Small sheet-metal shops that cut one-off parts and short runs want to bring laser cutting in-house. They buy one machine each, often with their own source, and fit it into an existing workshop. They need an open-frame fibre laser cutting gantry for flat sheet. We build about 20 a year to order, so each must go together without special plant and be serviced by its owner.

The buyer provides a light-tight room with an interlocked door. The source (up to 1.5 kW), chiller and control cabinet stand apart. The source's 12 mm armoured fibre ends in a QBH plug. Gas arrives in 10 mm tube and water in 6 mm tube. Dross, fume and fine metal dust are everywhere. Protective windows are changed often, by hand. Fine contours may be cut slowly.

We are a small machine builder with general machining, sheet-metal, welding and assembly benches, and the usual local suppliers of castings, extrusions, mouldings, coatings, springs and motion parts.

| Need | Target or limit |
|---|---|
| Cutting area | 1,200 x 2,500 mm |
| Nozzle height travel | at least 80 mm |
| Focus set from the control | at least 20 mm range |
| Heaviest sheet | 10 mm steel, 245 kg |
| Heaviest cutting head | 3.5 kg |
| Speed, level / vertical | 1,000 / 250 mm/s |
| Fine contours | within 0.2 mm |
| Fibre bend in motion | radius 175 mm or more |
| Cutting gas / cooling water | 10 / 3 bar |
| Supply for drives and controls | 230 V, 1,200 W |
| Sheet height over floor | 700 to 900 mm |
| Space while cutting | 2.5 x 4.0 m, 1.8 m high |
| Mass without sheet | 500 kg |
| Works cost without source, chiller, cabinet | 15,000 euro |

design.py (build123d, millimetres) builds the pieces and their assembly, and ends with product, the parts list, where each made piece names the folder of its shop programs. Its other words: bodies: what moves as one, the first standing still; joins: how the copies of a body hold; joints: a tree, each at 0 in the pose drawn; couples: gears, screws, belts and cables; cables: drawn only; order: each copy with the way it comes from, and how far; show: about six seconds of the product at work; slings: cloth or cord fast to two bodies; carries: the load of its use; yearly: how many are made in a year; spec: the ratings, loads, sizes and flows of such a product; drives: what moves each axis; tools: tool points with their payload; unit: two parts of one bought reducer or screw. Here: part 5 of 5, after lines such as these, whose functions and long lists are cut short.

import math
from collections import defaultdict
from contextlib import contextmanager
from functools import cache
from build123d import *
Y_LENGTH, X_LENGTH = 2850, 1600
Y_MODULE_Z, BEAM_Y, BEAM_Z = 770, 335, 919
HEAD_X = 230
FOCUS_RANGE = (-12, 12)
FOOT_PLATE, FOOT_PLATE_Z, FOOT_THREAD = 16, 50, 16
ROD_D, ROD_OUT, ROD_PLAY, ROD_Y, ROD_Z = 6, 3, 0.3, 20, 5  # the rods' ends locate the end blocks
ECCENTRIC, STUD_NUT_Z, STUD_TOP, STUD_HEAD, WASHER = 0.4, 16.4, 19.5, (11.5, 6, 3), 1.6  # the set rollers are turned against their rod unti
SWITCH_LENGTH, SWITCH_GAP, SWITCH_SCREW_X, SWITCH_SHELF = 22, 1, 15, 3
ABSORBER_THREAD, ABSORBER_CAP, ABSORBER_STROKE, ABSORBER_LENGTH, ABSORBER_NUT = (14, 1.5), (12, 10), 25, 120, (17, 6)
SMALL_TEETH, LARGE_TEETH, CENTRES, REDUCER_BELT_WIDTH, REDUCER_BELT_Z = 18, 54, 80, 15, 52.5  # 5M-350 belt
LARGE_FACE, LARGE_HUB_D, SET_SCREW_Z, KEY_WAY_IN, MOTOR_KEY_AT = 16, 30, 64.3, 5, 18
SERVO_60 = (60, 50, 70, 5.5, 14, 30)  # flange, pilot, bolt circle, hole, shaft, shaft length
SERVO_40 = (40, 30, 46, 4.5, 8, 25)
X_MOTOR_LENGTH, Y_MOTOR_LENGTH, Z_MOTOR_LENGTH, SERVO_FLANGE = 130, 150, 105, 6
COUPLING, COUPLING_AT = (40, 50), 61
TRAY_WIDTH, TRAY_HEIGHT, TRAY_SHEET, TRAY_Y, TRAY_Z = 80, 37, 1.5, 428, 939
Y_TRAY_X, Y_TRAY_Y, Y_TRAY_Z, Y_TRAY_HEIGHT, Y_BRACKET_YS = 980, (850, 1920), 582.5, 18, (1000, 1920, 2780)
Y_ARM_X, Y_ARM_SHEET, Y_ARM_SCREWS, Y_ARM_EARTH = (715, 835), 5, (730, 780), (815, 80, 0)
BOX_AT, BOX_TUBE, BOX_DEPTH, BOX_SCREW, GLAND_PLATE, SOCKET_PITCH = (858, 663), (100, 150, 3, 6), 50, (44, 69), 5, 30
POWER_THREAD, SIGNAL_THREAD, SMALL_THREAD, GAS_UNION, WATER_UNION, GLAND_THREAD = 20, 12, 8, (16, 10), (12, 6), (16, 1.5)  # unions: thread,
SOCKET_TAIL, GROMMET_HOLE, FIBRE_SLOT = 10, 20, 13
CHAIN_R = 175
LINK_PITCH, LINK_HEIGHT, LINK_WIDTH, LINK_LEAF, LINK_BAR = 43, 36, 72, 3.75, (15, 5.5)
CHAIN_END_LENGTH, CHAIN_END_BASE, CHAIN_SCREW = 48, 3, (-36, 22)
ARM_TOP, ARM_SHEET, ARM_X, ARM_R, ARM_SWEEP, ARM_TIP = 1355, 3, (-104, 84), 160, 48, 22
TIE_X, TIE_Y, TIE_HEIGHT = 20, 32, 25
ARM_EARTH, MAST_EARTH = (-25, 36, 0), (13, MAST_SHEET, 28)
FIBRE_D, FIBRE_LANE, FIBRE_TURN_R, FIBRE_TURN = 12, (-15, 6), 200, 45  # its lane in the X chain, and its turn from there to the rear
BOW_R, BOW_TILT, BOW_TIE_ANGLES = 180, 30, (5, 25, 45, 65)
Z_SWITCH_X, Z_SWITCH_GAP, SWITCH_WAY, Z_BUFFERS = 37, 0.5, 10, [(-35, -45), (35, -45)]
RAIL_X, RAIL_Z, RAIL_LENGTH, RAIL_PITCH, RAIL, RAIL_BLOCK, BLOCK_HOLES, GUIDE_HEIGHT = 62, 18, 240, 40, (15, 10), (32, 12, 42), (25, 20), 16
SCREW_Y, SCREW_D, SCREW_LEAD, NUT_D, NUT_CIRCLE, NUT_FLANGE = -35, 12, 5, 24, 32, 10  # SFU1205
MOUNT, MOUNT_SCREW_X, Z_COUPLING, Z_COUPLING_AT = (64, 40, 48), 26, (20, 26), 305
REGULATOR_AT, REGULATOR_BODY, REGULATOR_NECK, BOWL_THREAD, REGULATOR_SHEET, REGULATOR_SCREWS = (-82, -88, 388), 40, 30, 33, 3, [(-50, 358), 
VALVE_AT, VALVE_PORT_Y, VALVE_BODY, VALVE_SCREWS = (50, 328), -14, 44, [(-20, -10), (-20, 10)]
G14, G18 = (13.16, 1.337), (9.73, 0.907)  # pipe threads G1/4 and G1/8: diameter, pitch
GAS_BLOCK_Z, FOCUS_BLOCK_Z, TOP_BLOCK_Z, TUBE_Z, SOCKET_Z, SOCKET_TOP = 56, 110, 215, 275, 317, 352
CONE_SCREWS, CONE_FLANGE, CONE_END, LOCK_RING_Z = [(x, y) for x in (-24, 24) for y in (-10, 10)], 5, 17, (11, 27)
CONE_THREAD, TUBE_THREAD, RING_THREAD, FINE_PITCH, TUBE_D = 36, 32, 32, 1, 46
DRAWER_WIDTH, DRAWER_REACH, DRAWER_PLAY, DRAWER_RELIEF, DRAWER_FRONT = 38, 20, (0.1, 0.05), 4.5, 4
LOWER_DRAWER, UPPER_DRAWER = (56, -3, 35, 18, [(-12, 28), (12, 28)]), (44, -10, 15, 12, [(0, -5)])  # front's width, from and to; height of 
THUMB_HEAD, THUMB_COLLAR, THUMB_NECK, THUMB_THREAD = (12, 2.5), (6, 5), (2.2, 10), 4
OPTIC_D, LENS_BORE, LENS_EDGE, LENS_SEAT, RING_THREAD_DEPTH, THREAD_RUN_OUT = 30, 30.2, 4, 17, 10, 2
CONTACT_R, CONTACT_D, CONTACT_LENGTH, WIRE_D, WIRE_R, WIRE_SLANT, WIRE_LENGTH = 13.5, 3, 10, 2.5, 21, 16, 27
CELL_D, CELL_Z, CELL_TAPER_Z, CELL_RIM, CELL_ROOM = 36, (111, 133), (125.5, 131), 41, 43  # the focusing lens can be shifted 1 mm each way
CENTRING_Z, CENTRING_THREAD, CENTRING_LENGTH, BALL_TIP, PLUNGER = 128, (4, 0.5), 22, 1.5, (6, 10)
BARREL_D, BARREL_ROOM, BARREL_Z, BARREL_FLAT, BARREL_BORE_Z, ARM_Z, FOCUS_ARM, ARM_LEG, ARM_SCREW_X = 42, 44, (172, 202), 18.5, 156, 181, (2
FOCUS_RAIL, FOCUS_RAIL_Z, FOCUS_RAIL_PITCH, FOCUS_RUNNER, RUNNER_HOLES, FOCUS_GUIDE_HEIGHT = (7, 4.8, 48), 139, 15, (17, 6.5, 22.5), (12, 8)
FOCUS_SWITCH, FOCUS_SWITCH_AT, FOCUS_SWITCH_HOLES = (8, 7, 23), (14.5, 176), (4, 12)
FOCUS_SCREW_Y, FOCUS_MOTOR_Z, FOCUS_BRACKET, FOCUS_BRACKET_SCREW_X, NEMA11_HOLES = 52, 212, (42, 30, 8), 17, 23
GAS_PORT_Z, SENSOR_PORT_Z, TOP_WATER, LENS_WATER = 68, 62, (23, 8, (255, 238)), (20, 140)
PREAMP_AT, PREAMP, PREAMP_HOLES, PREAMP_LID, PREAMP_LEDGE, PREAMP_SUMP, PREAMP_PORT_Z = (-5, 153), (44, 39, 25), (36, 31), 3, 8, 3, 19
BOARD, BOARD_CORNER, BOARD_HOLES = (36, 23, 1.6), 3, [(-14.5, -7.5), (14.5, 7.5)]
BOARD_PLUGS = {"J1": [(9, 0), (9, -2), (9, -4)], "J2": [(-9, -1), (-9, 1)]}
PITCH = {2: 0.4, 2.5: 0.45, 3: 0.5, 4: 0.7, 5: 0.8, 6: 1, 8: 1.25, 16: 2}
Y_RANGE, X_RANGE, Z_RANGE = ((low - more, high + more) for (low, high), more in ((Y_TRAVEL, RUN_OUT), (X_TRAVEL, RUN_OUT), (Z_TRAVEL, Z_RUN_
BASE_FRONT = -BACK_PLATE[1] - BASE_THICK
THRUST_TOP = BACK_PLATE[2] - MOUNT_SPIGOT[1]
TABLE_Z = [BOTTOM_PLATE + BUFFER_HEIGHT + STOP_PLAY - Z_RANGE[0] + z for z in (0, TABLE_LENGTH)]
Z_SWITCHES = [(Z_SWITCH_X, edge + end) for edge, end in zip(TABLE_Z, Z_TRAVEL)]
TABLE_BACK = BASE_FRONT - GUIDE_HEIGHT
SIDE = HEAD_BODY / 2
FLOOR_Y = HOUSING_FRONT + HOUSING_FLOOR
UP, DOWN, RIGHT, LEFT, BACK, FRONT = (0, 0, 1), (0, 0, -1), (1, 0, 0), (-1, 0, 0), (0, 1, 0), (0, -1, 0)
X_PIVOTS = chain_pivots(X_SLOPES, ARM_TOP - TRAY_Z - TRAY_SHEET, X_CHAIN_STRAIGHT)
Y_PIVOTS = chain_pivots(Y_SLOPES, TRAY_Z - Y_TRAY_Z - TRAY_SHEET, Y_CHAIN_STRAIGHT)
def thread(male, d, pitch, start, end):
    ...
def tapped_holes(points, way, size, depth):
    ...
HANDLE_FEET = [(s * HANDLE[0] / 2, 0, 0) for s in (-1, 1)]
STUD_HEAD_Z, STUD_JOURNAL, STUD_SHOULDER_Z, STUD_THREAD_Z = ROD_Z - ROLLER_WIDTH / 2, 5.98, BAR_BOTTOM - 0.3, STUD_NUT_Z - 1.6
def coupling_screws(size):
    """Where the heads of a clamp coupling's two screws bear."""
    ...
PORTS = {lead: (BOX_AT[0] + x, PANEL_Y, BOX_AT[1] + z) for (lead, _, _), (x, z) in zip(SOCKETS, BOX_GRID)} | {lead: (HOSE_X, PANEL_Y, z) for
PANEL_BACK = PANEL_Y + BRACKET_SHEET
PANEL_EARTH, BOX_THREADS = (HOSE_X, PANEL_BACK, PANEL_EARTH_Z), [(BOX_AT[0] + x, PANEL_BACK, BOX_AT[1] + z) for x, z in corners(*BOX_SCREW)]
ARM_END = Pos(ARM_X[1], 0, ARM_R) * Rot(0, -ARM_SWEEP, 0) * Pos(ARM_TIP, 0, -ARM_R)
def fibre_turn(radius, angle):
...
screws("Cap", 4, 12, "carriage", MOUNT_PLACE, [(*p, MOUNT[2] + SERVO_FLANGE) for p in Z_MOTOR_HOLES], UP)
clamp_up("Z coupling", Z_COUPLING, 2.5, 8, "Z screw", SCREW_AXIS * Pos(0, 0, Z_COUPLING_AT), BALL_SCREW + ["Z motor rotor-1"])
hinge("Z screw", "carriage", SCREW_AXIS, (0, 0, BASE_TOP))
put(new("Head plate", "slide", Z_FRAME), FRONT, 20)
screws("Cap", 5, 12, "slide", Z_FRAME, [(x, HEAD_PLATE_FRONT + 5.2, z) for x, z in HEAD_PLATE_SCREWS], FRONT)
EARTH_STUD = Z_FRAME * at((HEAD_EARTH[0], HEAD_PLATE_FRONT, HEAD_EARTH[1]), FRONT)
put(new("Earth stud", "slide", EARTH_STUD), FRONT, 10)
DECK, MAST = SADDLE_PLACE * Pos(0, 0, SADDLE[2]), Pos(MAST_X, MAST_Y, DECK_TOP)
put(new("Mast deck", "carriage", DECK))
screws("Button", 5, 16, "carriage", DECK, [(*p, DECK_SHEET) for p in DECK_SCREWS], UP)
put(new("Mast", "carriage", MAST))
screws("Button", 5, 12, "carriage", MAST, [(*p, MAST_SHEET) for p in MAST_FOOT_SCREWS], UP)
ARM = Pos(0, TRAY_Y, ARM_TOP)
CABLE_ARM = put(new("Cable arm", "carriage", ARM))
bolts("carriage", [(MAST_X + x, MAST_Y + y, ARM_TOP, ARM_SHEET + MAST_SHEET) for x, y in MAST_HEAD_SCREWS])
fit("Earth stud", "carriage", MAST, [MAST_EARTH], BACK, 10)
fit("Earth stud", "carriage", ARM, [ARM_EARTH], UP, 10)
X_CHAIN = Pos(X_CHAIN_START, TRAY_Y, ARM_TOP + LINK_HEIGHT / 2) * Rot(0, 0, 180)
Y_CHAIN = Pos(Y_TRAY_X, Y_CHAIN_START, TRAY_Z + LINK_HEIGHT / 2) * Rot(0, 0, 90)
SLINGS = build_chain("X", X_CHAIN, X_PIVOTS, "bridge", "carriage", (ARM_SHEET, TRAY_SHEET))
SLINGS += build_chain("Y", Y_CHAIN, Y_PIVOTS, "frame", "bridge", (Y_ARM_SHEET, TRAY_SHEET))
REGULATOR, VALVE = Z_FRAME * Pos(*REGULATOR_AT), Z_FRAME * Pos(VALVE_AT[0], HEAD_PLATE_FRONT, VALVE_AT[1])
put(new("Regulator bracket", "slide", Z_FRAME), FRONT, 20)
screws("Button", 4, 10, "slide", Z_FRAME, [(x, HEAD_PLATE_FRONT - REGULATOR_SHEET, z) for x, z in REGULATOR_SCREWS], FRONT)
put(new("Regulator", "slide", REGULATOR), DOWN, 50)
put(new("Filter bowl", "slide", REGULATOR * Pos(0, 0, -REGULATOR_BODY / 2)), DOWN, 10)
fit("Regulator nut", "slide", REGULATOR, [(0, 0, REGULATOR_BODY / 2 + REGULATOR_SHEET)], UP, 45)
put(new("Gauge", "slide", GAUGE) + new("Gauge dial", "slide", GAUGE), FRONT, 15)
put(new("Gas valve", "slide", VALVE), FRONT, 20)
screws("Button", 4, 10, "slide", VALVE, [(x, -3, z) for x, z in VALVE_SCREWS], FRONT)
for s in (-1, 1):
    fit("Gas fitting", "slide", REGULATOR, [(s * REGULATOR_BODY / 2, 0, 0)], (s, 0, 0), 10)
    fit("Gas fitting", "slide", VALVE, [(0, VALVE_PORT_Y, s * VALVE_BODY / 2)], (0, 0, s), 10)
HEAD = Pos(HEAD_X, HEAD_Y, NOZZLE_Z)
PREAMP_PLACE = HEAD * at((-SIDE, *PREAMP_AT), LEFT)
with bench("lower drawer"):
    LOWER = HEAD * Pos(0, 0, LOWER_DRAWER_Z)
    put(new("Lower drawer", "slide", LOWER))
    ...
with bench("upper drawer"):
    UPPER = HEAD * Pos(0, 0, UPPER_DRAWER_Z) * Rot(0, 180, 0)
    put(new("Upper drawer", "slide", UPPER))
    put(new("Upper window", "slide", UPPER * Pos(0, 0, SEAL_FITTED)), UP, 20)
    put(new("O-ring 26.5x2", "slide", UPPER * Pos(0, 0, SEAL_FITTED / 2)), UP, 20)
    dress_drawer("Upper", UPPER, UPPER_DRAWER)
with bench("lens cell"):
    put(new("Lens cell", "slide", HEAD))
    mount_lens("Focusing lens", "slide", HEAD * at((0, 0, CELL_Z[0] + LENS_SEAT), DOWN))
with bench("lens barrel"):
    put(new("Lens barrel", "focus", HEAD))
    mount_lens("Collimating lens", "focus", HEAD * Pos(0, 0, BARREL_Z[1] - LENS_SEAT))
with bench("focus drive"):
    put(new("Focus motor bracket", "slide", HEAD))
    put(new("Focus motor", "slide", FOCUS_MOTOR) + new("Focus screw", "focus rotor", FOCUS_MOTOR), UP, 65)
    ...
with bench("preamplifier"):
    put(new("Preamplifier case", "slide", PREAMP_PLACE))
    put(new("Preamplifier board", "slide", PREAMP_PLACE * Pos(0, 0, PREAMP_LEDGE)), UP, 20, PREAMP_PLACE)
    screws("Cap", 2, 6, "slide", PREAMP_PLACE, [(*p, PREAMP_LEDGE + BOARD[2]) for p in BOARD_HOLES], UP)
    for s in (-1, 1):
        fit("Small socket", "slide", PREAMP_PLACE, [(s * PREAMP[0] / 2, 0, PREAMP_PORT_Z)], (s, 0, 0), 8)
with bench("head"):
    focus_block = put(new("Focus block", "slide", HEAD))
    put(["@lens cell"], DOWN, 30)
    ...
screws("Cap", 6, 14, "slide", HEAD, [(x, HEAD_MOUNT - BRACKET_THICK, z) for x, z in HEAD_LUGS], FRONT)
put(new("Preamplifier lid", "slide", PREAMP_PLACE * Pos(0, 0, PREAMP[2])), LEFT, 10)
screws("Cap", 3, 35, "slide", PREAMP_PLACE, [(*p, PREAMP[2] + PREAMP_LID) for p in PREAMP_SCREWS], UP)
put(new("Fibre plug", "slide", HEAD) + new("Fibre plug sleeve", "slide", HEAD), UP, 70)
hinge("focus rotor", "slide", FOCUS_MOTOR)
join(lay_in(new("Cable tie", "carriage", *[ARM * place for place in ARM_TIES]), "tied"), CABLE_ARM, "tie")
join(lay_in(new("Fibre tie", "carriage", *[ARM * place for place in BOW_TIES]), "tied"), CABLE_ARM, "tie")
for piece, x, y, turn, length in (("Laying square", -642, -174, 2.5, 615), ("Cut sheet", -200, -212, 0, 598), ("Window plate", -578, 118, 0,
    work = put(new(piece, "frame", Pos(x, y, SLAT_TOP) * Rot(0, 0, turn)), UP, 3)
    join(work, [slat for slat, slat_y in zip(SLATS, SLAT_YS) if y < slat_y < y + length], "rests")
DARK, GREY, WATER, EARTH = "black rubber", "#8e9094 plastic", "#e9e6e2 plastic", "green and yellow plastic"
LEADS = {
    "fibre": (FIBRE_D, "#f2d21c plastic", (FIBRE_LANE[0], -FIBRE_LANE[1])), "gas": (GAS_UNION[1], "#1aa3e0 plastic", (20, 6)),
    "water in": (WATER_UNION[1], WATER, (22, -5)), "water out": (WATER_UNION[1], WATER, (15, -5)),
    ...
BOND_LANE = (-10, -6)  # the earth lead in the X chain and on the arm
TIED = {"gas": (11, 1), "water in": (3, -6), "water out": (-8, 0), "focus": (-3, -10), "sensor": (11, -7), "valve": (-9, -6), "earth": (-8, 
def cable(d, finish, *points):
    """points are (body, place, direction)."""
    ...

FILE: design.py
def in_lane(lane, *stations):
    """stations are (body, middle of the bundle, direction, its up)."""
    points = []
    for body, middle, way, up in stations:
        side = Vector(way).cross(Vector(up)).normalized()
        points.append((body, Vector(middle) + side * lane[0] + side.cross(Vector(way).normalized()) * lane[1], way))
    return points


def through_chain(place, pivots, links, fixed, moving, up):
    """Stations from the fixed end round the loop to the moving end."""
    stations = [(fixed, point(place, (pivots[-1][0] - CHAIN_END_LENGTH, 0, pivots[-1][1])), heading(place, RIGHT), (0, 0, -up))]
    for k in links:
        link = place * Pos(pivots[k][0], 0, pivots[k][1]) * Rot(0, -pivots[k][2], 0)
        stations.append((fixed if k > 5 else moving, point(link, (LINK_PITCH / 2, 0, 0)), heading(link, LEFT), heading(link, (0, 0, up))))
    return [*stations, (moving, point(place, (-CHAIN_END_LENGTH, 0, 0)), heading(place, LEFT), (0, 0, up))]


def from_panel(name):
    """From a socket's tail straight through its gland; the two switches of an axis share both."""
    x, y, z = PORTS[name.rstrip(" 12")]
    x += {"1": -2, "2": 2}.get(name[-1], 0)
    start = y + {"fibre": -8, "sensor": 4}.get(name, SOCKET_TAIL)
    return [("frame", (x, start, z), BACK), ("frame", (x, PANEL_BACK + BOX_DEPTH + 35, z), BACK)]


def on_head(*points):
    return [("slide", point(HEAD, place), way) for place, way in points]


def into(body, place, way, before=15):
    """The straight last stretch into a socket."""
    return [(body, Vector(place) - Vector(way) * before, way), (body, place, way)]


Y_CHAIN_WAY = through_chain(Y_CHAIN, Y_PIVOTS, (41, 39, 37, 35, 33, 31, 29, 27, 23, 14, 4, 0), "frame", "bridge", -1)
X_CHAIN_WAY = through_chain(X_CHAIN, X_PIVOTS, (25, 22, 20, 18, 16, 14, 12, 10, 0), "bridge", "carriage", 1)
OVER_ARM = ("bridge", (826, 578, TRAY_Z + 24), (-0.8, -0.6, 0.05), DOWN)
TRAY_WAY = [OVER_ARM, ("bridge", (735, 470, TRAY_Z + 40), (-0.8, -0.6, 0), DOWN), *[("bridge", (x, TRAY_Y, TRAY_Z + z), LEFT, DOWN) for x, z in ((600, 15), (260, 15))]]
ARM_WAY = [("carriage", point(place, (0, 0, 12)), heading(place, RIGHT), heading(place, UP)) for place in (ARM * Pos(ARM_X[1], 0, 0), ARM * ARM_END)]
FREE_SPAN = [("carriage", (268, 385, 1496), (0.5, -0.7, 0.5), UP), ("slide", (262, 270, 1512), (-0.2, -1, -0.15), UP), ("slide", (238, 176, 1405), (-0.08, -0.2, -1), FRONT)]

# The fibre lies on the outside of both chains' loops, and is bent no tighter than they are. It runs free for 670 mm from the bow's last tie to the plug, in a wider arch than the bundle
FIBRE_WAY = [
    *from_panel("fibre"),
    *in_lane(LEADS["fibre"][2], *through_chain(Y_CHAIN, Y_PIVOTS, (42, 40, 35, 30, 28, 27, 24, 10, 0), "frame", "bridge", -1)),
    ("bridge", (879, 633, 971), (-0.8, -0.6, 0.08)), ("bridge", (715, 505, 986), (-0.8, -0.6, 0)), *[("bridge", (x, TRAY_Y - FIBRE_LANE[0], TRAY_Z + z), (-1, 0, fall)) for x, z, fall in ((520, 30, -0.16), (340, 10, 0), (140, 34, 0))],
    *in_lane(FIBRE_LANE, *through_chain(X_CHAIN, X_PIVOTS, (24, 23, 18, 13, 9, 0), "bridge", "carriage", 1)[:-1]),
    *[("carriage", point(ARM * place), heading(ARM * place, RIGHT)) for place in (FIBRE_OUT, BOW_START, BOW_SLOPE * fibre_turn(BOW_R, -BOW_TIE_ANGLES[-1]))],
    ("slide", (339, 400, 1513), (0.12, -1, 0.11)), ("slide", (304, 227, 1465), (-0.39, -0.7, -0.59)), *on_head(((0, 0, PLUG_TOP), DOWN)),
]


def to_bridge(name):
    return from_panel(name) + in_lane(LEADS[name][2], *Y_CHAIN_WAY)


def to_carriage(name, *end):
    """Through both chains and over the arm; the gas hose arches out of the tray."""
    d, finish, lane = LEADS[name]
    arch = ("bridge", (80, TRAY_Y, TRAY_Z + {"gas": 52}.get(name, 15)), LEFT, DOWN)
    span = in_lane(TIED[name], *FREE_SPAN) if name in TIED else [("carriage", (272 + lane[0] / 2, 400 - lane[0] / 2, 1415), (-0.1, -0.45, -1))]
    return cable(d, finish, *to_bridge(name), *in_lane(lane, *TRAY_WAY, arch, *X_CHAIN_WAY, *ARM_WAY), *span, *end)


def along_beam(name, y, last_x, *end):
    """On the shelves of the brackets, behind the tray."""
    d, finish, lane = LEADS[name]
    return cable(d, finish, *to_bridge(name), *in_lane(lane, OVER_ARM), *[("bridge", (x, y, TRAY_Z + d / 2 + 1), LEFT) for x in (690, last_x) if last_x < 600], *end)


def along_frame(name, x, z, last_y, *end):
    """Outside the right side tube, tied to the tray's brackets."""
    return cable(*LEADS[name][:2], *from_panel(name), *[("frame", (x, y, z), BACK) for y in (830, last_y)], *end)


def outlet(motor, servo, length, encoder):
    return point(motor, (servo[0] / 2 + 10, 0, (12 if encoder else 40) - length))


def elbow_mouth(sizes, side, y, z, way=1):
    """Where the hose bottoms in an elbow on the head's flank."""
    return point(HEAD, (side * (SIDE + sizes[3]), y, z + way * (sizes[4] / 2 + 0.5)))


def fitting_mouth(place, way, face):
    return Vector(point(place)) + Vector(way) * (face + 7.5)


VALVE_PORTS = VALVE * Pos(0, VALVE_PORT_Y, 0)
Z_SWITCH_ENDS = [point(Z_FRAME, (x, TABLE_BACK + Z_SWITCH_GAP + SWITCH_LENGTH, z)) for x, z in Z_SWITCHES]
BARBS = [point(HEAD, (s * 23, 0, PLUG_BARB_Z)) for s in (-1, 1)]
PREAMP_SOCKETS = [point(PREAMP_PLACE, (s * (PREAMP[0] / 2 - 4), 0, PREAMP_PORT_Z)) for s in (-1, 1)]
ARM_LUG, MAST_LUG = Vector(point(ARM, ARM_EARTH)) + (0, 0, 4), Vector(point(MAST, MAST_EARTH)) + (0, 4, 0)
CABLES = [
    cable(*LEADS["fibre"][:2], *FIBRE_WAY),
    to_carriage("gas", *on_head(((-45, 45, 530), (-1, 0.1, -0.3)), ((-120, 52, 515), (-1, 0, -0.25)), ((-168, 52, 458), DOWN)), *into("slide", fitting_mouth(REGULATOR, LEFT, REGULATOR_BODY / 2), RIGHT)),
    to_carriage("water in", *on_head(((-12, 20, 490), (-0.25, -0.1, -1)), ((-46, 3, 392), DOWN)), ("slide", BARBS[0], RIGHT)),
    to_carriage("water out", *on_head(((-14, 32, 480), (-0.25, 0, -1)), ((-40, 24, 300), DOWN)), *into("slide", elbow_mouth(WATER_ELBOW, -1, *LENS_WATER), DOWN)),
    to_carriage("sensor", *on_head(((-32, 28, 470), (-0.25, -0.1, -1)), ((-52, 12, 330), DOWN)), *into("slide", PREAMP_SOCKETS[1], DOWN, 25)),
    to_carriage("focus", *on_head(((6, 56, 490), DOWN), ((2, 66, 400), DOWN)), *into("slide", point(HEAD, Vector(FOCUS_SOCKET) + (0, 0, 5)), DOWN, 40)),
    cable(4, DARK, *on_head((Vector(FOCUS_SOCKET) - (0, 0, SOCKET_TAIL), DOWN), ((0, FOCUS_SCREW_Y, FOCUS_MOTOR_Z + 44), DOWN))),
    cable(2, DARK, *on_head(((17, FLOOR_Y + FOCUS_SWITCH[1], 195), BACK), ((22.2, FOCUS_SCREW_Y, 204), UP), ((22.2, FOCUS_SCREW_Y, 245), UP), (Vector(FOCUS_SOCKET) + (4, 0, -SOCKET_TAIL), UP))),
    to_carriage("valve", *on_head(((22, 32, 470), (0.2, 0, -1))), *into("slide", point(VALVE, (4, -50, 14.5)), DOWN)),
    *[to_carriage(name, *into("carriage", outlet(Z_MOTOR, SERVO_40, Z_MOTOR_LENGTH, name == "Z encoder"), FRONT)) for name in ("Z power", "Z encoder")],
    to_carriage("Z switch 1", *[("carriage", place, DOWN) for place in ((316, 294, 1100), (316, 294, 950), (272, 288, 895), (272, 288, 872))], ("carriage", (269, 294, 856), DOWN), *into("carriage", Z_SWITCH_ENDS[0], FRONT, 11)),
    to_carriage("Z switch 2", ("carriage", (266, 325, 1100), DOWN), *into("carriage", Z_SWITCH_ENDS[1], FRONT, 14)),
    cable(10, "#f0583c plastic", *[(body, place, RIGHT) for body, place, _ in reversed(into("slide", fitting_mouth(REGULATOR, RIGHT, REGULATOR_BODY / 2), LEFT))],
          *on_head(((25, 42, 392), (1, -0.05, -0.25)), ((85, 46, 388), (1, 0.15, 0.15)), ((137, 58, 450), UP), ((93, 61, 499), LEFT), ((50, 61, 452), DOWN)),
          *into("slide", fitting_mouth(VALVE_PORTS, UP, VALVE_BODY / 2), DOWN)),
    cable(10, "#8a5a3c plastic", *[(body, place, DOWN) for body, place, _ in reversed(into("slide", fitting_mouth(VALVE_PORTS, DOWN, VALVE_BODY / 2), UP))],
          *on_head(((74, 22, 205), (0, -0.25, -1))), *into("slide", elbow_mouth(GAS_ELBOW, 1, 0, GAS_PORT_Z), DOWN, 20)),
    cable(6, WATER, ("slide", BARBS[1], RIGHT), *on_head(((48, -3, 370), RIGHT), ((70, -3, 346), DOWN)), *into("slide", elbow_mouth(WATER_ELBOW, 1, TOP_WATER[1], TOP_WATER[2][0]), DOWN, 10)),
    cable(6, WATER, ("slide", elbow_mouth(WATER_ELBOW, 1, TOP_WATER[1], TOP_WATER[2][1], -1), DOWN), *on_head(((60, 10, 189), DOWN)), ("slide", elbow_mouth(WATER_ELBOW, 1, *LENS_WATER), DOWN)),
    cable(3, "#b8763c plastic", ("slide", elbow_mouth(SENSOR_ELBOW, -1, 0, SENSOR_PORT_Z), UP), *into("slide", PREAMP_SOCKETS[0], UP, 20)),
    cable(1, WATER, *on_head(((-CONTACT_R, 0, CONE_END + CONTACT_LENGTH), UP), *[(Vector(WIRE_MOUTH) - Vector(WIRE_WAY) * k, WIRE_WAY) for k in (WIRE_LENGTH - 4, 0)], ((SENSOR_ELBOW[1] - SIDE, 0, SENSOR_PORT_Z), LEFT))),
    *[cable(1.2, "red plastic" if k == 0 else DARK, ("slide", point(PREAMP_PLACE, (math.copysign(PREAMP[0] / 2, x), 1.3 * k - 1.3, PREAMP_PORT_Z)), heading(PREAMP_PLACE, (-x, 0, 0))), ("slide", point(PREAMP_PLACE, (x, y, PREAMP_LEDGE + BOARD[2])), heading(PREAMP_PLACE, DOWN)))
      for pins in BOARD_PLUGS.values() for k, (x, y) in enumerate(pins)],
    *[along_beam(name, y, -640, ("bridge", (-830, y - 20, 862), (-1, -0.3, -0.4)), ("bridge", (-890, outlet(X_MOTOR, SERVO_60, X_MOTOR_LENGTH, encoder)[1] + 6, 850), (-1, -0.3, 0)), ("bridge", outlet(X_MOTOR, SERVO_60, X_MOTOR_LENGTH, encoder), UP))
      for name, y, encoder in (("X power", 473, False), ("X encoder", 481, True))],
    along_beam("X switch 1", 487, -570, ("bridge", (-608, 470, 900), (-0.3, -1, -0.4)), ("bridge", (X_SWITCHES[0][0], 400, 890), FRONT), ("bridge", X_SWITCHES[0], UP)),
    along_beam("X switch 2", 487, 690, ("bridge", (665, 510, 935), (-0.5, -0.6, -0.6)), ("bridge", (X_SWITCHES[1][0], 400, 890), FRONT), ("bridge", X_SWITCHES[1], UP)),
    *[along_frame(name, x, Y_TRAY_Z + 5, 2740, ("frame", (x - 15, 2860, 595), (-0.6, 0.7, 0.1)), ("frame", (outlet(Y_MOTOR, SERVO_60, Y_MOTOR_LENGTH, encoder)[0] + 45, 2890, 610), LEFT), ("frame", outlet(Y_MOTOR, SERVO_60, Y_MOTOR_LENGTH, encoder), UP))
      for name, x, encoder in (("Y power", 830, False), ("Y encoder", 818, True))],
    cable(*LEADS["Y switch 1"][:2], *from_panel("Y switch 1"), ("frame", (850, 745, 670), (-0.5, 0, 1)), *[("frame", (809, y, 750), FRONT) for y in (670, 230)], ("frame", Vector(Y_SWITCHES[0]) + (9, 9, -8), (-1, -1, 0)), ("frame", Y_SWITCHES[0], UP)),
    along_frame("Y switch 2", 812, Y_TRAY_Z + 2, 2400, ("frame", Vector(Y_SWITCHES[1]) + (19, -40, -20), (0, 1, 0.5)), ("frame", Vector(Y_SWITCHES[1]) + (9, -9, -8), (-1, 1, 0)), ("frame", Y_SWITCHES[1], UP)),
    cable(4, EARTH, ("frame", Vector(PANEL_EARTH) + (5, 4, 0), RIGHT), ("frame", (945, 630, 700), UP), ("frame", (900, 665, 748), (-1, 0.5, 0)), ("frame", (835, 720, 745), (-1, 1, -0.2)), ("frame", Vector(FRAME_STUD) + (4, 0, 5), DOWN)),
    cable(4, EARTH, ("frame", Vector(FRAME_STUD) + (4, 5, 0), BACK), *in_lane(LEADS["earth"][2], *Y_CHAIN_WAY, OVER_ARM), ("bridge", Vector(point(BEAM_REAR, Y_ARM_EARTH)) + (0, 5, 4), FRONT)),
    cable(4, EARTH, ("bridge", Vector(point(BEAM_REAR, Y_ARM_EARTH)) + (-5, 0, 4), LEFT), *in_lane(BOND_LANE, *TRAY_WAY[2:], *X_CHAIN_WAY), ("carriage", ARM_LUG + (-3, -4, 0), (1, 1, 0))),
    cable(4, EARTH, ("carriage", ARM_LUG + (0, 5, 0), BACK), *[("carriage", (MAST_LUG.X - 6, MAST_LUG.Y, z), DOWN) for z in (1290, 1090)], ("carriage", MAST_LUG + (0, 0, 5), DOWN)),
    cable(4, EARTH, ("carriage", ARM_LUG + (4, -3, 0), (1, -1, 0.2)), *in_lane(BOND_LANE, ("carriage", point(ARM, (TIE_X, 0, 12)), RIGHT, UP), *ARM_WAY), *in_lane(TIED["earth"], *FREE_SPAN),
          *on_head(((-20, 34, 470), (-0.1, 0.1, -1)), ((-24, 44, 390), DOWN)), *into("slide", Vector(point(EARTH_STUD, (0, 0, 4))) + (0, 0, 5), DOWN, 40)),
    cable(2.5, EARTH, ("slide", Vector(point(EARTH_STUD, (0, 0, 4))) + (-5, 0, 0), LEFT), *on_head(((-68, 45, 190), (0, -1, -0.6))), ("slide", point(PREAMP_PLACE, (PREAMP_SCREWS[3][0], PREAMP_SCREWS[3][1] + 3, PREAMP[2] + PREAMP_LID + 1.5)), FRONT)),
]

# ---------------------------------------------------------------- product
ALUMINIUM, EXTRUDED, STEEL, GALVANISED = "aluminium 6061-T6", "aluminium 6063-T6", "mild steel S235", "galvanised steel DX51D"
BLACK, BRIGHT, FRAME_PAINT, HEAD_GREY = "#252527 anodised aluminium", "aluminium", "#34353a paint", "#3d3e3c anodised aluminium"
DRAWER_GREEN = "#93a82a anodised aluminium"


def made(material, finish, *names, **more):
    return {name: {"folder": name.lower().replace(" ", "_"), "material": material, "finish": finish, **more} for name in names}


def bought(what, finish, grams=None, **more):
    return {"bought": what, "finish": finish, **({"grams": grams} if grams else {}), **more}


def port_thread(d, pitch, length):
    return [thread(True, d, pitch, (0, 0, 0), (0, 0, -length))]


def axial_thread(male, d, pitch, z0, z1):
    return thread(male, d, pitch, (0, 0, z0), (0, 0, z1))


def coupling_threads(size, screw):
    return tapped_holes([(x, -size[0] / 40, z) for x, _, z in coupling_screws(size)], BACK, screw, 0.33 * size[0])


Y_SERVO = "high-inertia AC servo motor 230 V 600 W, 1.91 N m, 3000 rpm, rotor 0.87 kg cm2, 60 mm flange, with 17-bit encoder"
X_SERVO = "high-inertia AC servo motor 230 V 400 W, 1.27 N m, 3000 rpm, rotor 0.75 kg cm2, 60 mm flange, with 17-bit encoder"
Z_SERVO = "AC servo motor 230 V 100 W, 0.32 N m, 3000 rpm, 40 mm flange, with 17-bit encoder and 24 V brake 0.32 N m"
FOCUS_DRIVE = "NEMA 11 stepper motor 24 V 0.7 A, 0.06 N m, with encoder and Tr5x2 lead screw"
BALL_SCREW_SET, GUIDE = "ball screw SFU1205, 12 x 5 mm lead", "profile rail MGN15 240 mm with two MGN15C blocks"
CHAIN, QBH = f"cable chain 25 x 57, 43 mm pitch, least radius R{CHAIN_R}, with snap-open bars", "QBH fibre connector, water cooled"
ABSORBER = "adjustable hydraulic shock absorber M14 x 1.5, 25 mm stroke, 28 J a stroke, with cap and lock nut"
FOCUS_GUIDE, PLUNGER_NAME = "miniature ball rail MGN7 48 mm with one MGN7C block, stainless, low-outgassing grease", "spring plunger M6 x 10, 2 mm stroke, 20 N"
FILTER_REGULATOR, GAUGE_NAME = "filter regulator G1/4, 10 bar", "pressure gauge 40 mm, 0 to 10 bar, G1/8"
STANDARD = {"Cap": "ISO4762", "Button": "ISO7380", "Set": "ISO4026"}

PIECES = {
    **made(STEEL, FRAME_PAINT, "Side tube", "Cross tube", "Leg", "Cross tie", "Long tie", "Foot plate", "Dross tray", "Tray runner", "Tray stop"),
    **made(STEEL, "#55524f paint", "Slat bearer"),
    **made(STEEL, "blackened steel", "Switch flag", "Striker"),
    **made("steel C45", "blackened steel", "Roller bar"),
    **made("alloy steel 42CrMo4", "blackened steel", "Eccentric stud", threads=[thread(True, 5, PITCH[5], (ECCENTRIC, 0, STUD_TOP), (ECCENTRIC, 0, STUD_THREAD_Z))]),
    **made(STEEL, "#3a3a3d steel", "Slat"),
    **made(STEEL, "black paint", "Mast", "Cable arm", "Belt guard", "Belt hood", "Regulator bracket"),
    **made(GALVANISED, "zinc steel", "Left chain tray", "Right chain tray", "Y chain tray", "Tray bracket", "Y tray bracket", "Switch bracket", "Pulley flange"),
    **made(STEEL, "zinc steel", "Y chain arm", "Seat plate", "Connector panel", "Panel box", "Gland plate"),
    **made(EXTRUDED, BRIGHT, "Y profile", "X profile"),
    **made("steel C45", "steel", "Idler shaft", "Drive shaft", "Through shaft", "Cross shaft"),
    **made(ALUMINIUM, BLACK, "End block", "Bearing cover", "Carriage plate", "Carriage end cover", "Motor plate", "Riser", "Z base", "Z motor mount", "Head plate", "Toe clamp", "End stop", "Absorber holder"),
    **made(ALUMINIUM, BRIGHT, "Module pulley", set=True),
    **made(ALUMINIUM, BRIGHT, "Large pulley", "Belt anchor", "Chain skid", "Guard spacer", "Saddle", "Mast deck", "Z back plate", "Z bottom plate", "Z top plate", "Z table"),
    **made(ALUMINIUM, "#b0424a anodised aluminium", "Belt tensioner", "Belt clamp"),
    **made(ALUMINIUM, BRIGHT, "Focus arm", "Focus motor bracket", "Preamplifier case", "Preamplifier lid", "Top cap"),
    **made(ALUMINIUM, HEAD_GREY, "Gas block", "Focus block", "Front cover", "Focus housing", "Head bracket"),
    **made(ALUMINIUM, BLACK, "Lens cell", threads=[axial_thread(False, RING_THREAD, FINE_PITCH, CELL_Z[0], CELL_Z[0] + RING_THREAD_DEPTH)]),
    **made(ALUMINIUM, HEAD_GREY, "Top block", threads=[axial_thread(False, TUBE_THREAD, FINE_PITCH, TUBE_Z, TUBE_Z - 11)]),
    **made(ALUMINIUM, HEAD_GREY, "Sensor cone", threads=[axial_thread(True, CONE_THREAD, FINE_PITCH, CONE_END, 26)]),
    **made(ALUMINIUM, "#8fd8c4 anodised aluminium", "Collimator tube", threads=[axial_thread(True, TUBE_THREAD, FINE_PITCH, TUBE_Z - 10, TUBE_Z - 3), axial_thread(False, RING_THREAD, FINE_PITCH, SOCKET_Z, SOCKET_Z - 10)]),
    **made(ALUMINIUM, DRAWER_GREEN, "Lower drawer", threads=[axial_thread(False, RING_THREAD, FINE_PITCH, LOWER_DRAWER[3] - DRAWER_PLAY[1], DRAWER_THREAD_Z)]),
    **made(ALUMINIUM, DRAWER_GREEN, "Upper drawer"),
    **made("card", "#3a3c3a card", "Block gasket", "Housing gasket", "Bracket gasket"),  # gasket fibre
    **made("foam", "black foam", "Lower drawer gasket", "Upper drawer gasket"),  # closed cells, self-adhesive
    **made("stainless steel 303", "stainless steel", "Lock ring", threads=[axial_thread(False, CONE_THREAD, FINE_PITCH, LOCK_RING_Z[1], CONE_END)]),
    **made(ALUMINIUM, BLACK, "Lens barrel", threads=[axial_thread(False, RING_THREAD, FINE_PITCH, BARREL_Z[1], BARREL_Z[1] - RING_THREAD_DEPTH)]),
    **made("brass C360", "brass", "Lens ring", threads=[axial_thread(True, RING_THREAD, FINE_PITCH, RING_NOSE + 0.5, RING_LENGTH)]),
    **made("felt", "#b0424a felt", "Rod wiper"),
    **made("FR4", "green", "Preamplifier board"),
    **{name: bought(f"steel sheet 2 mm, the work: {name.lower()}", "steel", material="steel DC01", prop=True) for name in ("Cut sheet", "Window plate", "Small plate", "Crescent part", "Fin part")},
    "Laying square": bought("steel sheet 2 mm, the work: corner offcut", "#9a8472 paint", material="steel DC01", prop=True),
    "Rusty sheet": bought("steel sheet 2 mm, the work: slotted sheet", "#96684f paint", material="steel DC01", prop=True),

    **{name: {"bought": f"{STANDARD[name.split()[0]]} {name.split()[2].rstrip(',')}", "finish": "zinc steel"} for name in PLACES if name.split()[0] in STANDARD},
    NUT_M5: {"bought": "ISO4032 M5"},
    THIN_NUT_M5: {"bought": "ISO4035 M5"},
    "Nut M8, thread lock": {"bought": "ISO4035 M8x0.75"},
    "Switch nut": {"bought": "ISO4035 M8x1"},
    "Cable gland": {"bought": "GLAND M16"},
    "Nut M16": {"bought": "ISO4032 M16"},
    "Washer M6": {"bought": "ISO7089 M6"},
    "Dowel 5x12": {"bought": "ISO2338 5x12"},
    "Dowel 4x16": {"bought": "ISO2338 4x16"},
    "Dowel 3x10": {"bought": "ISO2338 3x10"},
    **{name: {"bought": f"ORING {name.split()[1]}"} for name in PLACES if name.startswith("O-ring")},
    **{f"Pulley bearing {ring} ring": {"bought": "BEARING 6902"} for ring in ("inner", "outer")},
    **{f"Screw bearing {ring} ring": {"bought": "BEARING 608"} for ring in ("inner", "outer")},
    **{f"Thrust bearing {ring} ring": bought("angular contact ball bearing 708A, 8 x 22 x 7", "steel", material="bearing steel 100Cr6") for ring in ("inner", "outer")},
    **{name: bought("track roller bearing SG20, 6 x 24 x 11, sealed, for 6 mm rods", "steel", material="bearing steel 100Cr6") for name in ("Roller", "Roller inner ring")},
    **{f"{axis} guide rod": bought(f"hardened and ground shaft 6 h6 x {length + 2 * ROD_OUT}, ends chamfered", "steel", material="hardened shaft steel") for axis, length in (("Y", Y_LENGTH), ("X", X_LENGTH))},
    "Water plug": bought("blanking plug M5 x 6 with thread sealant", "stainless steel", material="stainless steel 304", threads=port_thread(5, PITCH[5], 6)),
    "Contact pin": bought("sprung contact pin in a PTFE sleeve, 3 x 10", "white plastic", 0.2),
    "Diamond pin": bought("diamond locating pin 3 x 10, hardened", "steel", material="bearing steel 100Cr6"),
    "Key": bought("parallel key DIN 6885 A 5 x 5 x 20", "steel", material="steel C45"),
    "Slot nut": bought("T-slot nut M5, serrated to bite through the anodising", "zinc steel", material=STEEL, threads=tapped_holes([(0, 0, 0)], UP, 5, 5)),
    "Levelling foot": bought("levelling foot 80 mm, M16 x 70", "zinc steel", material=STEEL, threads=[axial_thread(True, FOOT_THREAD, PITCH[16], 94, 24)]),
    "Buffer": bought("polyurethane buffer 8 x 8 with M3 stud", "#7fc4d8 plastic", material="TPU", threads=port_thread(3, PITCH[3], 6)),
    "Tall buffer": bought("polyurethane buffer 8 x 20 with M3 stud", "#7fc4d8 plastic", material="TPU", threads=port_thread(3, PITCH[3], 6)),
    "Shock absorber": bought(ABSORBER, "blackened steel", 78, threads=[axial_thread(True, *ABSORBER_THREAD, -ABSORBER_LENGTH, -ABSORBER_CAP[1] - ABSORBER_STROKE)]),
    "Absorber rod": bought(ABSORBER, "blackened steel", 8),
    "Absorber nut": bought(ABSORBER, "blackened steel", 5, threads=[axial_thread(False, *ABSORBER_THREAD, 0, ABSORBER_NUT[1])]),
    "Tray handle": bought("bow handle 10 mm, 120 mm centres, M5", "zinc steel", material=STEEL, threads=tapped_holes(HANDLE_FEET, DOWN, 5, 12)),
    "Y belt": bought("toothed belt HTD 5M, 25 mm wide, steel cord, 6.0 m", "#5c5e5d rubber", 600, material="rubber"),
    "X belt": bought("toothed belt HTD 5M, 25 mm wide, steel cord, 3.5 m", "#5c5e5d rubber", 350, material="rubber"),
    "Reducer belt": bought("toothed belt HTD 350-5M, 15 mm wide", "black rubber", 18, material="rubber"),
    "Motor pulley": bought("flanged pulley HTD 5M, 18 teeth, 14 mm bore with keyway", "steel", material="steel C45", threads=tapped_holes([(0, 12, REDUCER_BELT_Z - LARGE_FACE / 2 - 4.3)], BACK, 4, 5)),
    "Shaft coupling": bought("clamp coupling 40 x 50, bores 14 mm", BLACK, material=ALUMINIUM, threads=coupling_threads(COUPLING, 5)),
    "Z coupling": bought("clamp coupling 20 x 26, bores 6 and 8 mm", BRIGHT, material=ALUMINIUM, threads=coupling_threads(Z_COUPLING, 2.5)),
    "Y motor": bought(Y_SERVO, "#2a2a2c paint", 1310),
    "Y motor rotor": bought(Y_SERVO, "steel", 610),
    "X motor": bought(X_SERVO, "#2a2a2c paint", 890),
    "X motor rotor": bought(X_SERVO, "steel", 540),
    "Z motor": bought(Z_SERVO, "#2a2a2c paint", 520),
    "Z motor rotor": bought(Z_SERVO, "steel", 110),
    "Focus motor": bought(FOCUS_DRIVE, "#2a2a2c paint", 110, threads=tapped_holes(FOCUS_MOTOR_HOLES, DOWN, 2.5, 4.5)),
    "Focus screw": bought(FOCUS_DRIVE, "stainless steel", 30),
    "Focus nut": bought(FOCUS_DRIVE, "brass", 8),
    "Ball screw": bought(BALL_SCREW_SET, "steel", 240, threads=[axial_thread(True, 8, 0.75, THRUST_TOP + 7, THRUST_TOP)]),
    "Ball nut": bought(BALL_SCREW_SET, "steel", 140),
    "Z rail": bought(GUIDE, "blackened steel", 255),
    "Z rail block": bought(GUIDE, "steel", 59, threads=tapped_holes(BLOCK_THREADS, FRONT, 3, 4.5)),
    "Focus rail": bought(FOCUS_GUIDE, "stainless steel", 11),
    "Focus rail block": bought(FOCUS_GUIDE, "stainless steel", 10, threads=tapped_holes(RUNNER_THREADS, BACK, 2, 2.6)),
    "Focus switch": bought("miniature inductive home switch 8 x 7 x 23, 24 V, 2 mm range", "black plastic", 3),
    "Centring screw": bought("ball-tip adjusting screw M4 x 0.5 x 22 with a sealing lock patch", "stainless steel", material="stainless steel 303", threads=[axial_thread(True, *CENTRING_THREAD, 0, CENTRING_LENGTH - BALL_TIP)]),
    "Spring plunger": bought(PLUNGER_NAME, "stainless steel", 1.4, threads=[axial_thread(True, PLUNGER[0], PITCH[6], PLUNGER_NOSE, PLUNGER_NOSE + PLUNGER[1])]),
    "Plunger pin": bought(PLUNGER_NAME, "stainless steel", 0.3),
    "Thumb screw": bought("captive knurled thumb screw M3 x 14, DIN 464 head", "blackened steel", material="steel C45", threads=[axial_thread(True, 3, PITCH[3], -THUMB_NECK[1], -THUMB_NECK[1] - THUMB_THREAD)]),
    "Proximity switch": bought("inductive limit and home switch M8 x 1, short body, 24 V, 2 mm range", "stainless steel", 8, threads=port_thread(8, 1, SWITCH_LENGTH)),
    "X cable chain": bought(CHAIN, "#2c2c2e plastic", 1050, material="PA6", flexible=True),
    "Y cable chain": bought(CHAIN, "#2c2c2e plastic", 1800, material="PA6", flexible=True),
    **{f"{axis} chain caps": bought(CHAIN, "#e8d43a plastic", material="PA6", flexible=True) for axis in "XY"},
    **{name: bought(CHAIN, "#2c2c2e plastic", material="PA6-GF30") for name in ("Chain end", "Outer chain end")},
    "Regulator": bought(FILTER_REGULATOR, "#323234 paint", 180, threads=[axial_thread(True, REGULATOR_NECK, 1.5, 32, 20), axial_thread(False, BOWL_THREAD, 1.5, -20, -14), thread(False, *G18, (0, -20, -5), (0, -12, -5)), *(thread(False, *G14, (s * 20, 0, 0), (s * 10, 0, 0)) for s in (-1, 1))]),
    "Filter bowl": bought("bowl with drain for the filter regulator", "#b4b2ac plastic", 25, material="PC", threads=[axial_thread(True, BOWL_THREAD, 1.5, 5, 0)]),
    "Regulator nut": bought("panel nut M30 x 1.5", "#f0603c plastic", material="acetal (POM)", threads=[axial_thread(False, REGULATOR_NECK, 1.5, 0, 8)]),
    "Gauge": bought(GAUGE_NAME, "black paint", 55, threads=port_thread(*G18, 7)),
    "Gauge dial": bought(GAUGE_NAME, "white paint", 4),
    "Gas valve": bought("solenoid valve 2/2, G1/4, 24 V 8 W, 16 bar", "#33303a plastic", 280, threads=[thread(False, *G14, (0, VALVE_PORT_Y, s * VALVE_BODY / 2), (0, VALVE_PORT_Y, s * (VALVE_BODY / 2 - 10))) for s in (-1, 1)]),
    "Gas fitting": bought("push-in fitting G1/4 for 10 mm tube", "nickel", 22, threads=port_thread(*G14, 8)),
    "Gas elbow": bought("push-in elbow G1/8 for 10 mm tube", HEAD_GREY, 35, threads=port_thread(*G18, GAS_ELBOW[1])),
    "Water elbow": bought("push-in elbow M5 for 6 mm tube", "nickel", 9, threads=port_thread(5, PITCH[5], WATER_ELBOW[1])),
    "Sensor socket": bought("angled SMA socket, M5 stud", "brass", 14, threads=port_thread(5, PITCH[5], SENSOR_ELBOW[1])),
    "Small socket": bought("keyed signal socket M8 x 1", "nickel", 5, threads=port_thread(SMALL_THREAD, 1, 4)),
    **{f"{axis} power socket": bought(f"servo power socket M20 x 1, 6 poles, 400 V 15 A, coding {code}", "nickel", 30, threads=port_thread(POWER_THREAD, 1, SOCKET_TAIL)) for axis, code in zip("XYZ", (1, 2, 3))},
    **{f"{kind} socket": bought(f"signal socket M12 x 1, {coding}", "nickel", 12, threads=port_thread(SIGNAL_THREAD, 1, SOCKET_TAIL))
       for kind, coding in (("Encoder", "8 poles, A-coded"), ("Switch", "4 poles, B-coded"), ("Focus", "12 poles, A-coded"), ("Valve", "4 poles, T-coded"))},
    **{f"{kind} union": bought(f"push-in bulkhead union M{d} x 1 for {tube} mm tube", "nickel", grams, threads=port_thread(d, 1, 16)) for kind, (d, tube), grams in (("Gas", GAS_UNION, 30), ("Water", WATER_UNION, 18))},
    "Earth stud": bought("earth stud M5 with toothed washer, ring lug and nut", "brass", 7, threads=port_thread(5, PITCH[5], 6)),
    "Cable tie": bought("cable tie 3.6 x 200", "black plastic", material="PA6", flexible=True),
    "Fibre tie": bought("cable tie 3.6 x 100", "black plastic", material="PA6", flexible=True),
    "Grommet": bought("split grommet for a 20 mm hole", "black rubber", material="rubber"),
    "Fibre socket": bought(QBH, "stainless steel", 170, threads=[axial_thread(True, RING_THREAD, FINE_PITCH, SOCKET_Z - 9, SOCKET_Z)]),
    "Fibre plug": bought(QBH, "stainless steel", 200),
    "Fibre plug sleeve": bought(QBH, "#3c4490 plastic", 8),
    "Ceramic ring": bought("ceramic nozzle holder 32 / 28 mm, M11, with two pins and the nozzle's contact", "white plastic", 16, material="ceramic", threads=[axial_thread(False, 11, 0.75, 9, CONE_END)]),
    "Nozzle": bought("cutting nozzle 28 mm, M11, 1.5 mm bore", "copper", material="copper", threads=[axial_thread(True, 11, 0.75, 14, 9)]),
    "Collimating lens": bought("fused silica lens 30 mm, f = 100", "clear", material="glass"),
    "Focusing lens": bought("fused silica lens 30 mm, f = 125", "clear", material="glass"),
    "Lower window": bought("protective window, fused silica 30 x 5", "clear", material="glass"),
    "Upper window": bought("protective window, fused silica 30 x 4", "clear", material="glass"),
}


product = {
    "name": "Fibre laser cutting gantry robot",
    "yearly": 20,
    "pieces": PIECES,
    "bodies": dict(BODIES),
    "joins": JOINS,
    "joints": [
        slide("Y", "frame", "bridge", [0, BEAM_Y, Y_MODULE_Z + ROD_Z], BACK, Y_RANGE),
        slide("X", "bridge", "carriage", [HEAD_X, BEAM_Y, BEAM_Z + ROD_Z], RIGHT, X_RANGE),
        slide("Z", "carriage", "slide", point(Z_FRAME, (0, BASE_FRONT - RAIL[1] / 2, sum(TABLE_Z) / 2)), UP, Z_RANGE),
        slide("focus", "slide", "focus", point(HEAD, (0, SIDE + FOCUS_RAIL[1] / 2, FOCUS_RAIL_Z)), UP, FOCUS_RANGE),
        *JOINTS,
    ],
    "couples": [
        *sorted(COUPLES, key=lambda couple: couple["drive"] not in ("X", "Y")),
        {"follows": "Z screw", "drive": "Z", "ratio": -360 / SCREW_LEAD, "between": ["Ball screw-1", "Ball nut-1"], "unit": True},
        {"follows": "focus rotor", "drive": "focus", "ratio": -360 / 2, "between": ["Focus screw-1", "Focus nut-1"], "unit": True},
    ],
    # X and Y: motor torque x 3 x 0.95 over the 20.7 mm pitch radius; Z: 0.32 N m x 0.9 on a 5 mm lead; peaks are three times these
    "drives": [
        {"joint": "Y", "by": ["Y motor-1", "Y motor rotor-1"], "rated": 260, "peak": 780, "speed": 1000},
        {"joint": "X", "by": ["X motor-1", "X motor rotor-1"], "rated": 175, "peak": 520, "speed": 1000},
        {"joint": "Z", "by": ["Z motor-1", "Z motor rotor-1"], "rated": 350, "peak": 1000, "speed": 250, "brake": True},
        {"joint": "focus", "by": ["Focus motor-1", "Focus screw-1"], "rated": 25, "peak": 40, "speed": 30},
    ],
    "tools": [{"on": "Nozzle-1", "at": point(HEAD), "payload_kg": 1}],
    "slings": SLINGS,
    "carries": [{"on": SLATS, "newtons": 2400}],  # a full sheet of 10 mm steel
    # The controller's cabinet, with the 1.5 kW fibre source and the chiller beside it, is left out; every lead ends at the connector panel.
    # Rails: 230 V AC through the cabinet's 10 A breaker, residual-current device and main contactor to three servo drivers; 24 V DC 5 A, fused, from its power supply; 15 V 0.1 A from the height controller.
    # Y motor: 750 W driver, 4.2 A rated and 12.6 A peak, lead "Y power" 4 x 1.5 mm2; its encoder 5 V 0.2 A from that driver, lead "Y encoder".
    # X motor: 400 W driver, 2.8 A and 8.4 A, lead "X power" 4 x 1 mm2; its encoder 5 V 0.2 A, lead "X encoder".
    # Z motor: 100 W driver, 1.1 A and 3.3 A, and its brake, 24 V 0.3 A from that driver's brake relay, lead "Z power" 6 x 0.5 mm2; its encoder 5 V 0.2 A, lead "Z encoder".
    # Focus motor with encoder: closed-loop stepper driver, 24 V 0.7 A, and its home switch, 24 V 15 mA on three cores, lead "focus", 12 x 0.25 mm2, to a socket on the head. Gas valve: transistor output, 24 V 0.33 A, lead "valve".
    # Height sensor: preamplifier 15 V 30 mA, its frequency of about 5 MHz goes back to the height controller, lead "sensor"; a coaxial lead joins it to the head's socket, and a wire, the sprung pin and the ceramic's contact to the nozzle.
    # Six limit and home switches: 24 V 15 mA each, normally closed, to the controller's inputs, leads "Y switch", "X switch" and "Z switch" 1 and 2.
    # The Z table covers a switch wholly before it meets the buffers. The height controller stops all axes when the nozzle touches sheet or slat.
    # The stop button on the cabinet opens the main contactor and the source's interlock: drives and beam are cut and the Z brake falls in. There is no fan.
    # Earth: each power lead has its own core; from the panel's stud, leads bond the welded frame, the bridge, the cable arm, the mast, the head plate and the preamplifier's case, each at a stud in bare metal. The slats lie in bare slots.
    # The frame is open, so the machine stands in a light-tight room whose door is in the stop circuit.
    "cables": CABLES,
    "order": ORDER,
    "show": [
        {"move": {"Z": 60}, "seconds": 0.5},
        {"move": {"X": -100, "Y": 170}, "seconds": 0.7},
        {"move": {"Z": -9, "focus": 8}, "seconds": 0.5},
        {"move": {"X": 300, "focus": -6}, "seconds": 1, "steady": True},
        {"move": {"Y": 225}, "seconds": 0.2, "steady": True},
        {"move": {"X": -100}, "seconds": 1, "steady": True},
        {"move": {"Y": 170}, "seconds": 0.2, "steady": True},
        {"move": {"Z": 60, "focus": 0}, "seconds": 0.4},
        {"move": {"X": -280, "Y": 800}, "seconds": 1},
        {"move": {"X": 0, "Y": 0}, "seconds": 1.1},
        {"move": {"Z": 0}, "seconds": 0.3},
    ],
    "spec": {
        "grams": 400000,
        "volts": 230,
        "watts": 1200,
        "flows": [
            {"of": "air", "bar": 10, "in": elbow_mouth(GAS_ELBOW, 1, 0, GAS_PORT_Z), "out": point(HEAD, (0, 0, 1)), "bore": 1.4},
            {"of": "water", "bar": 3, "in": elbow_mouth(WATER_ELBOW, 1, TOP_WATER[1], TOP_WATER[2][0]), "out": elbow_mouth(WATER_ELBOW, 1, TOP_WATER[1], TOP_WATER[2][1], -1), "bore": 2},
            {"of": "water", "bar": 3, "in": elbow_mouth(WATER_ELBOW, 1, *LENS_WATER), "out": elbow_mouth(WATER_ELBOW, -1, *LENS_WATER), "bore": 2},
        ],
    },
}
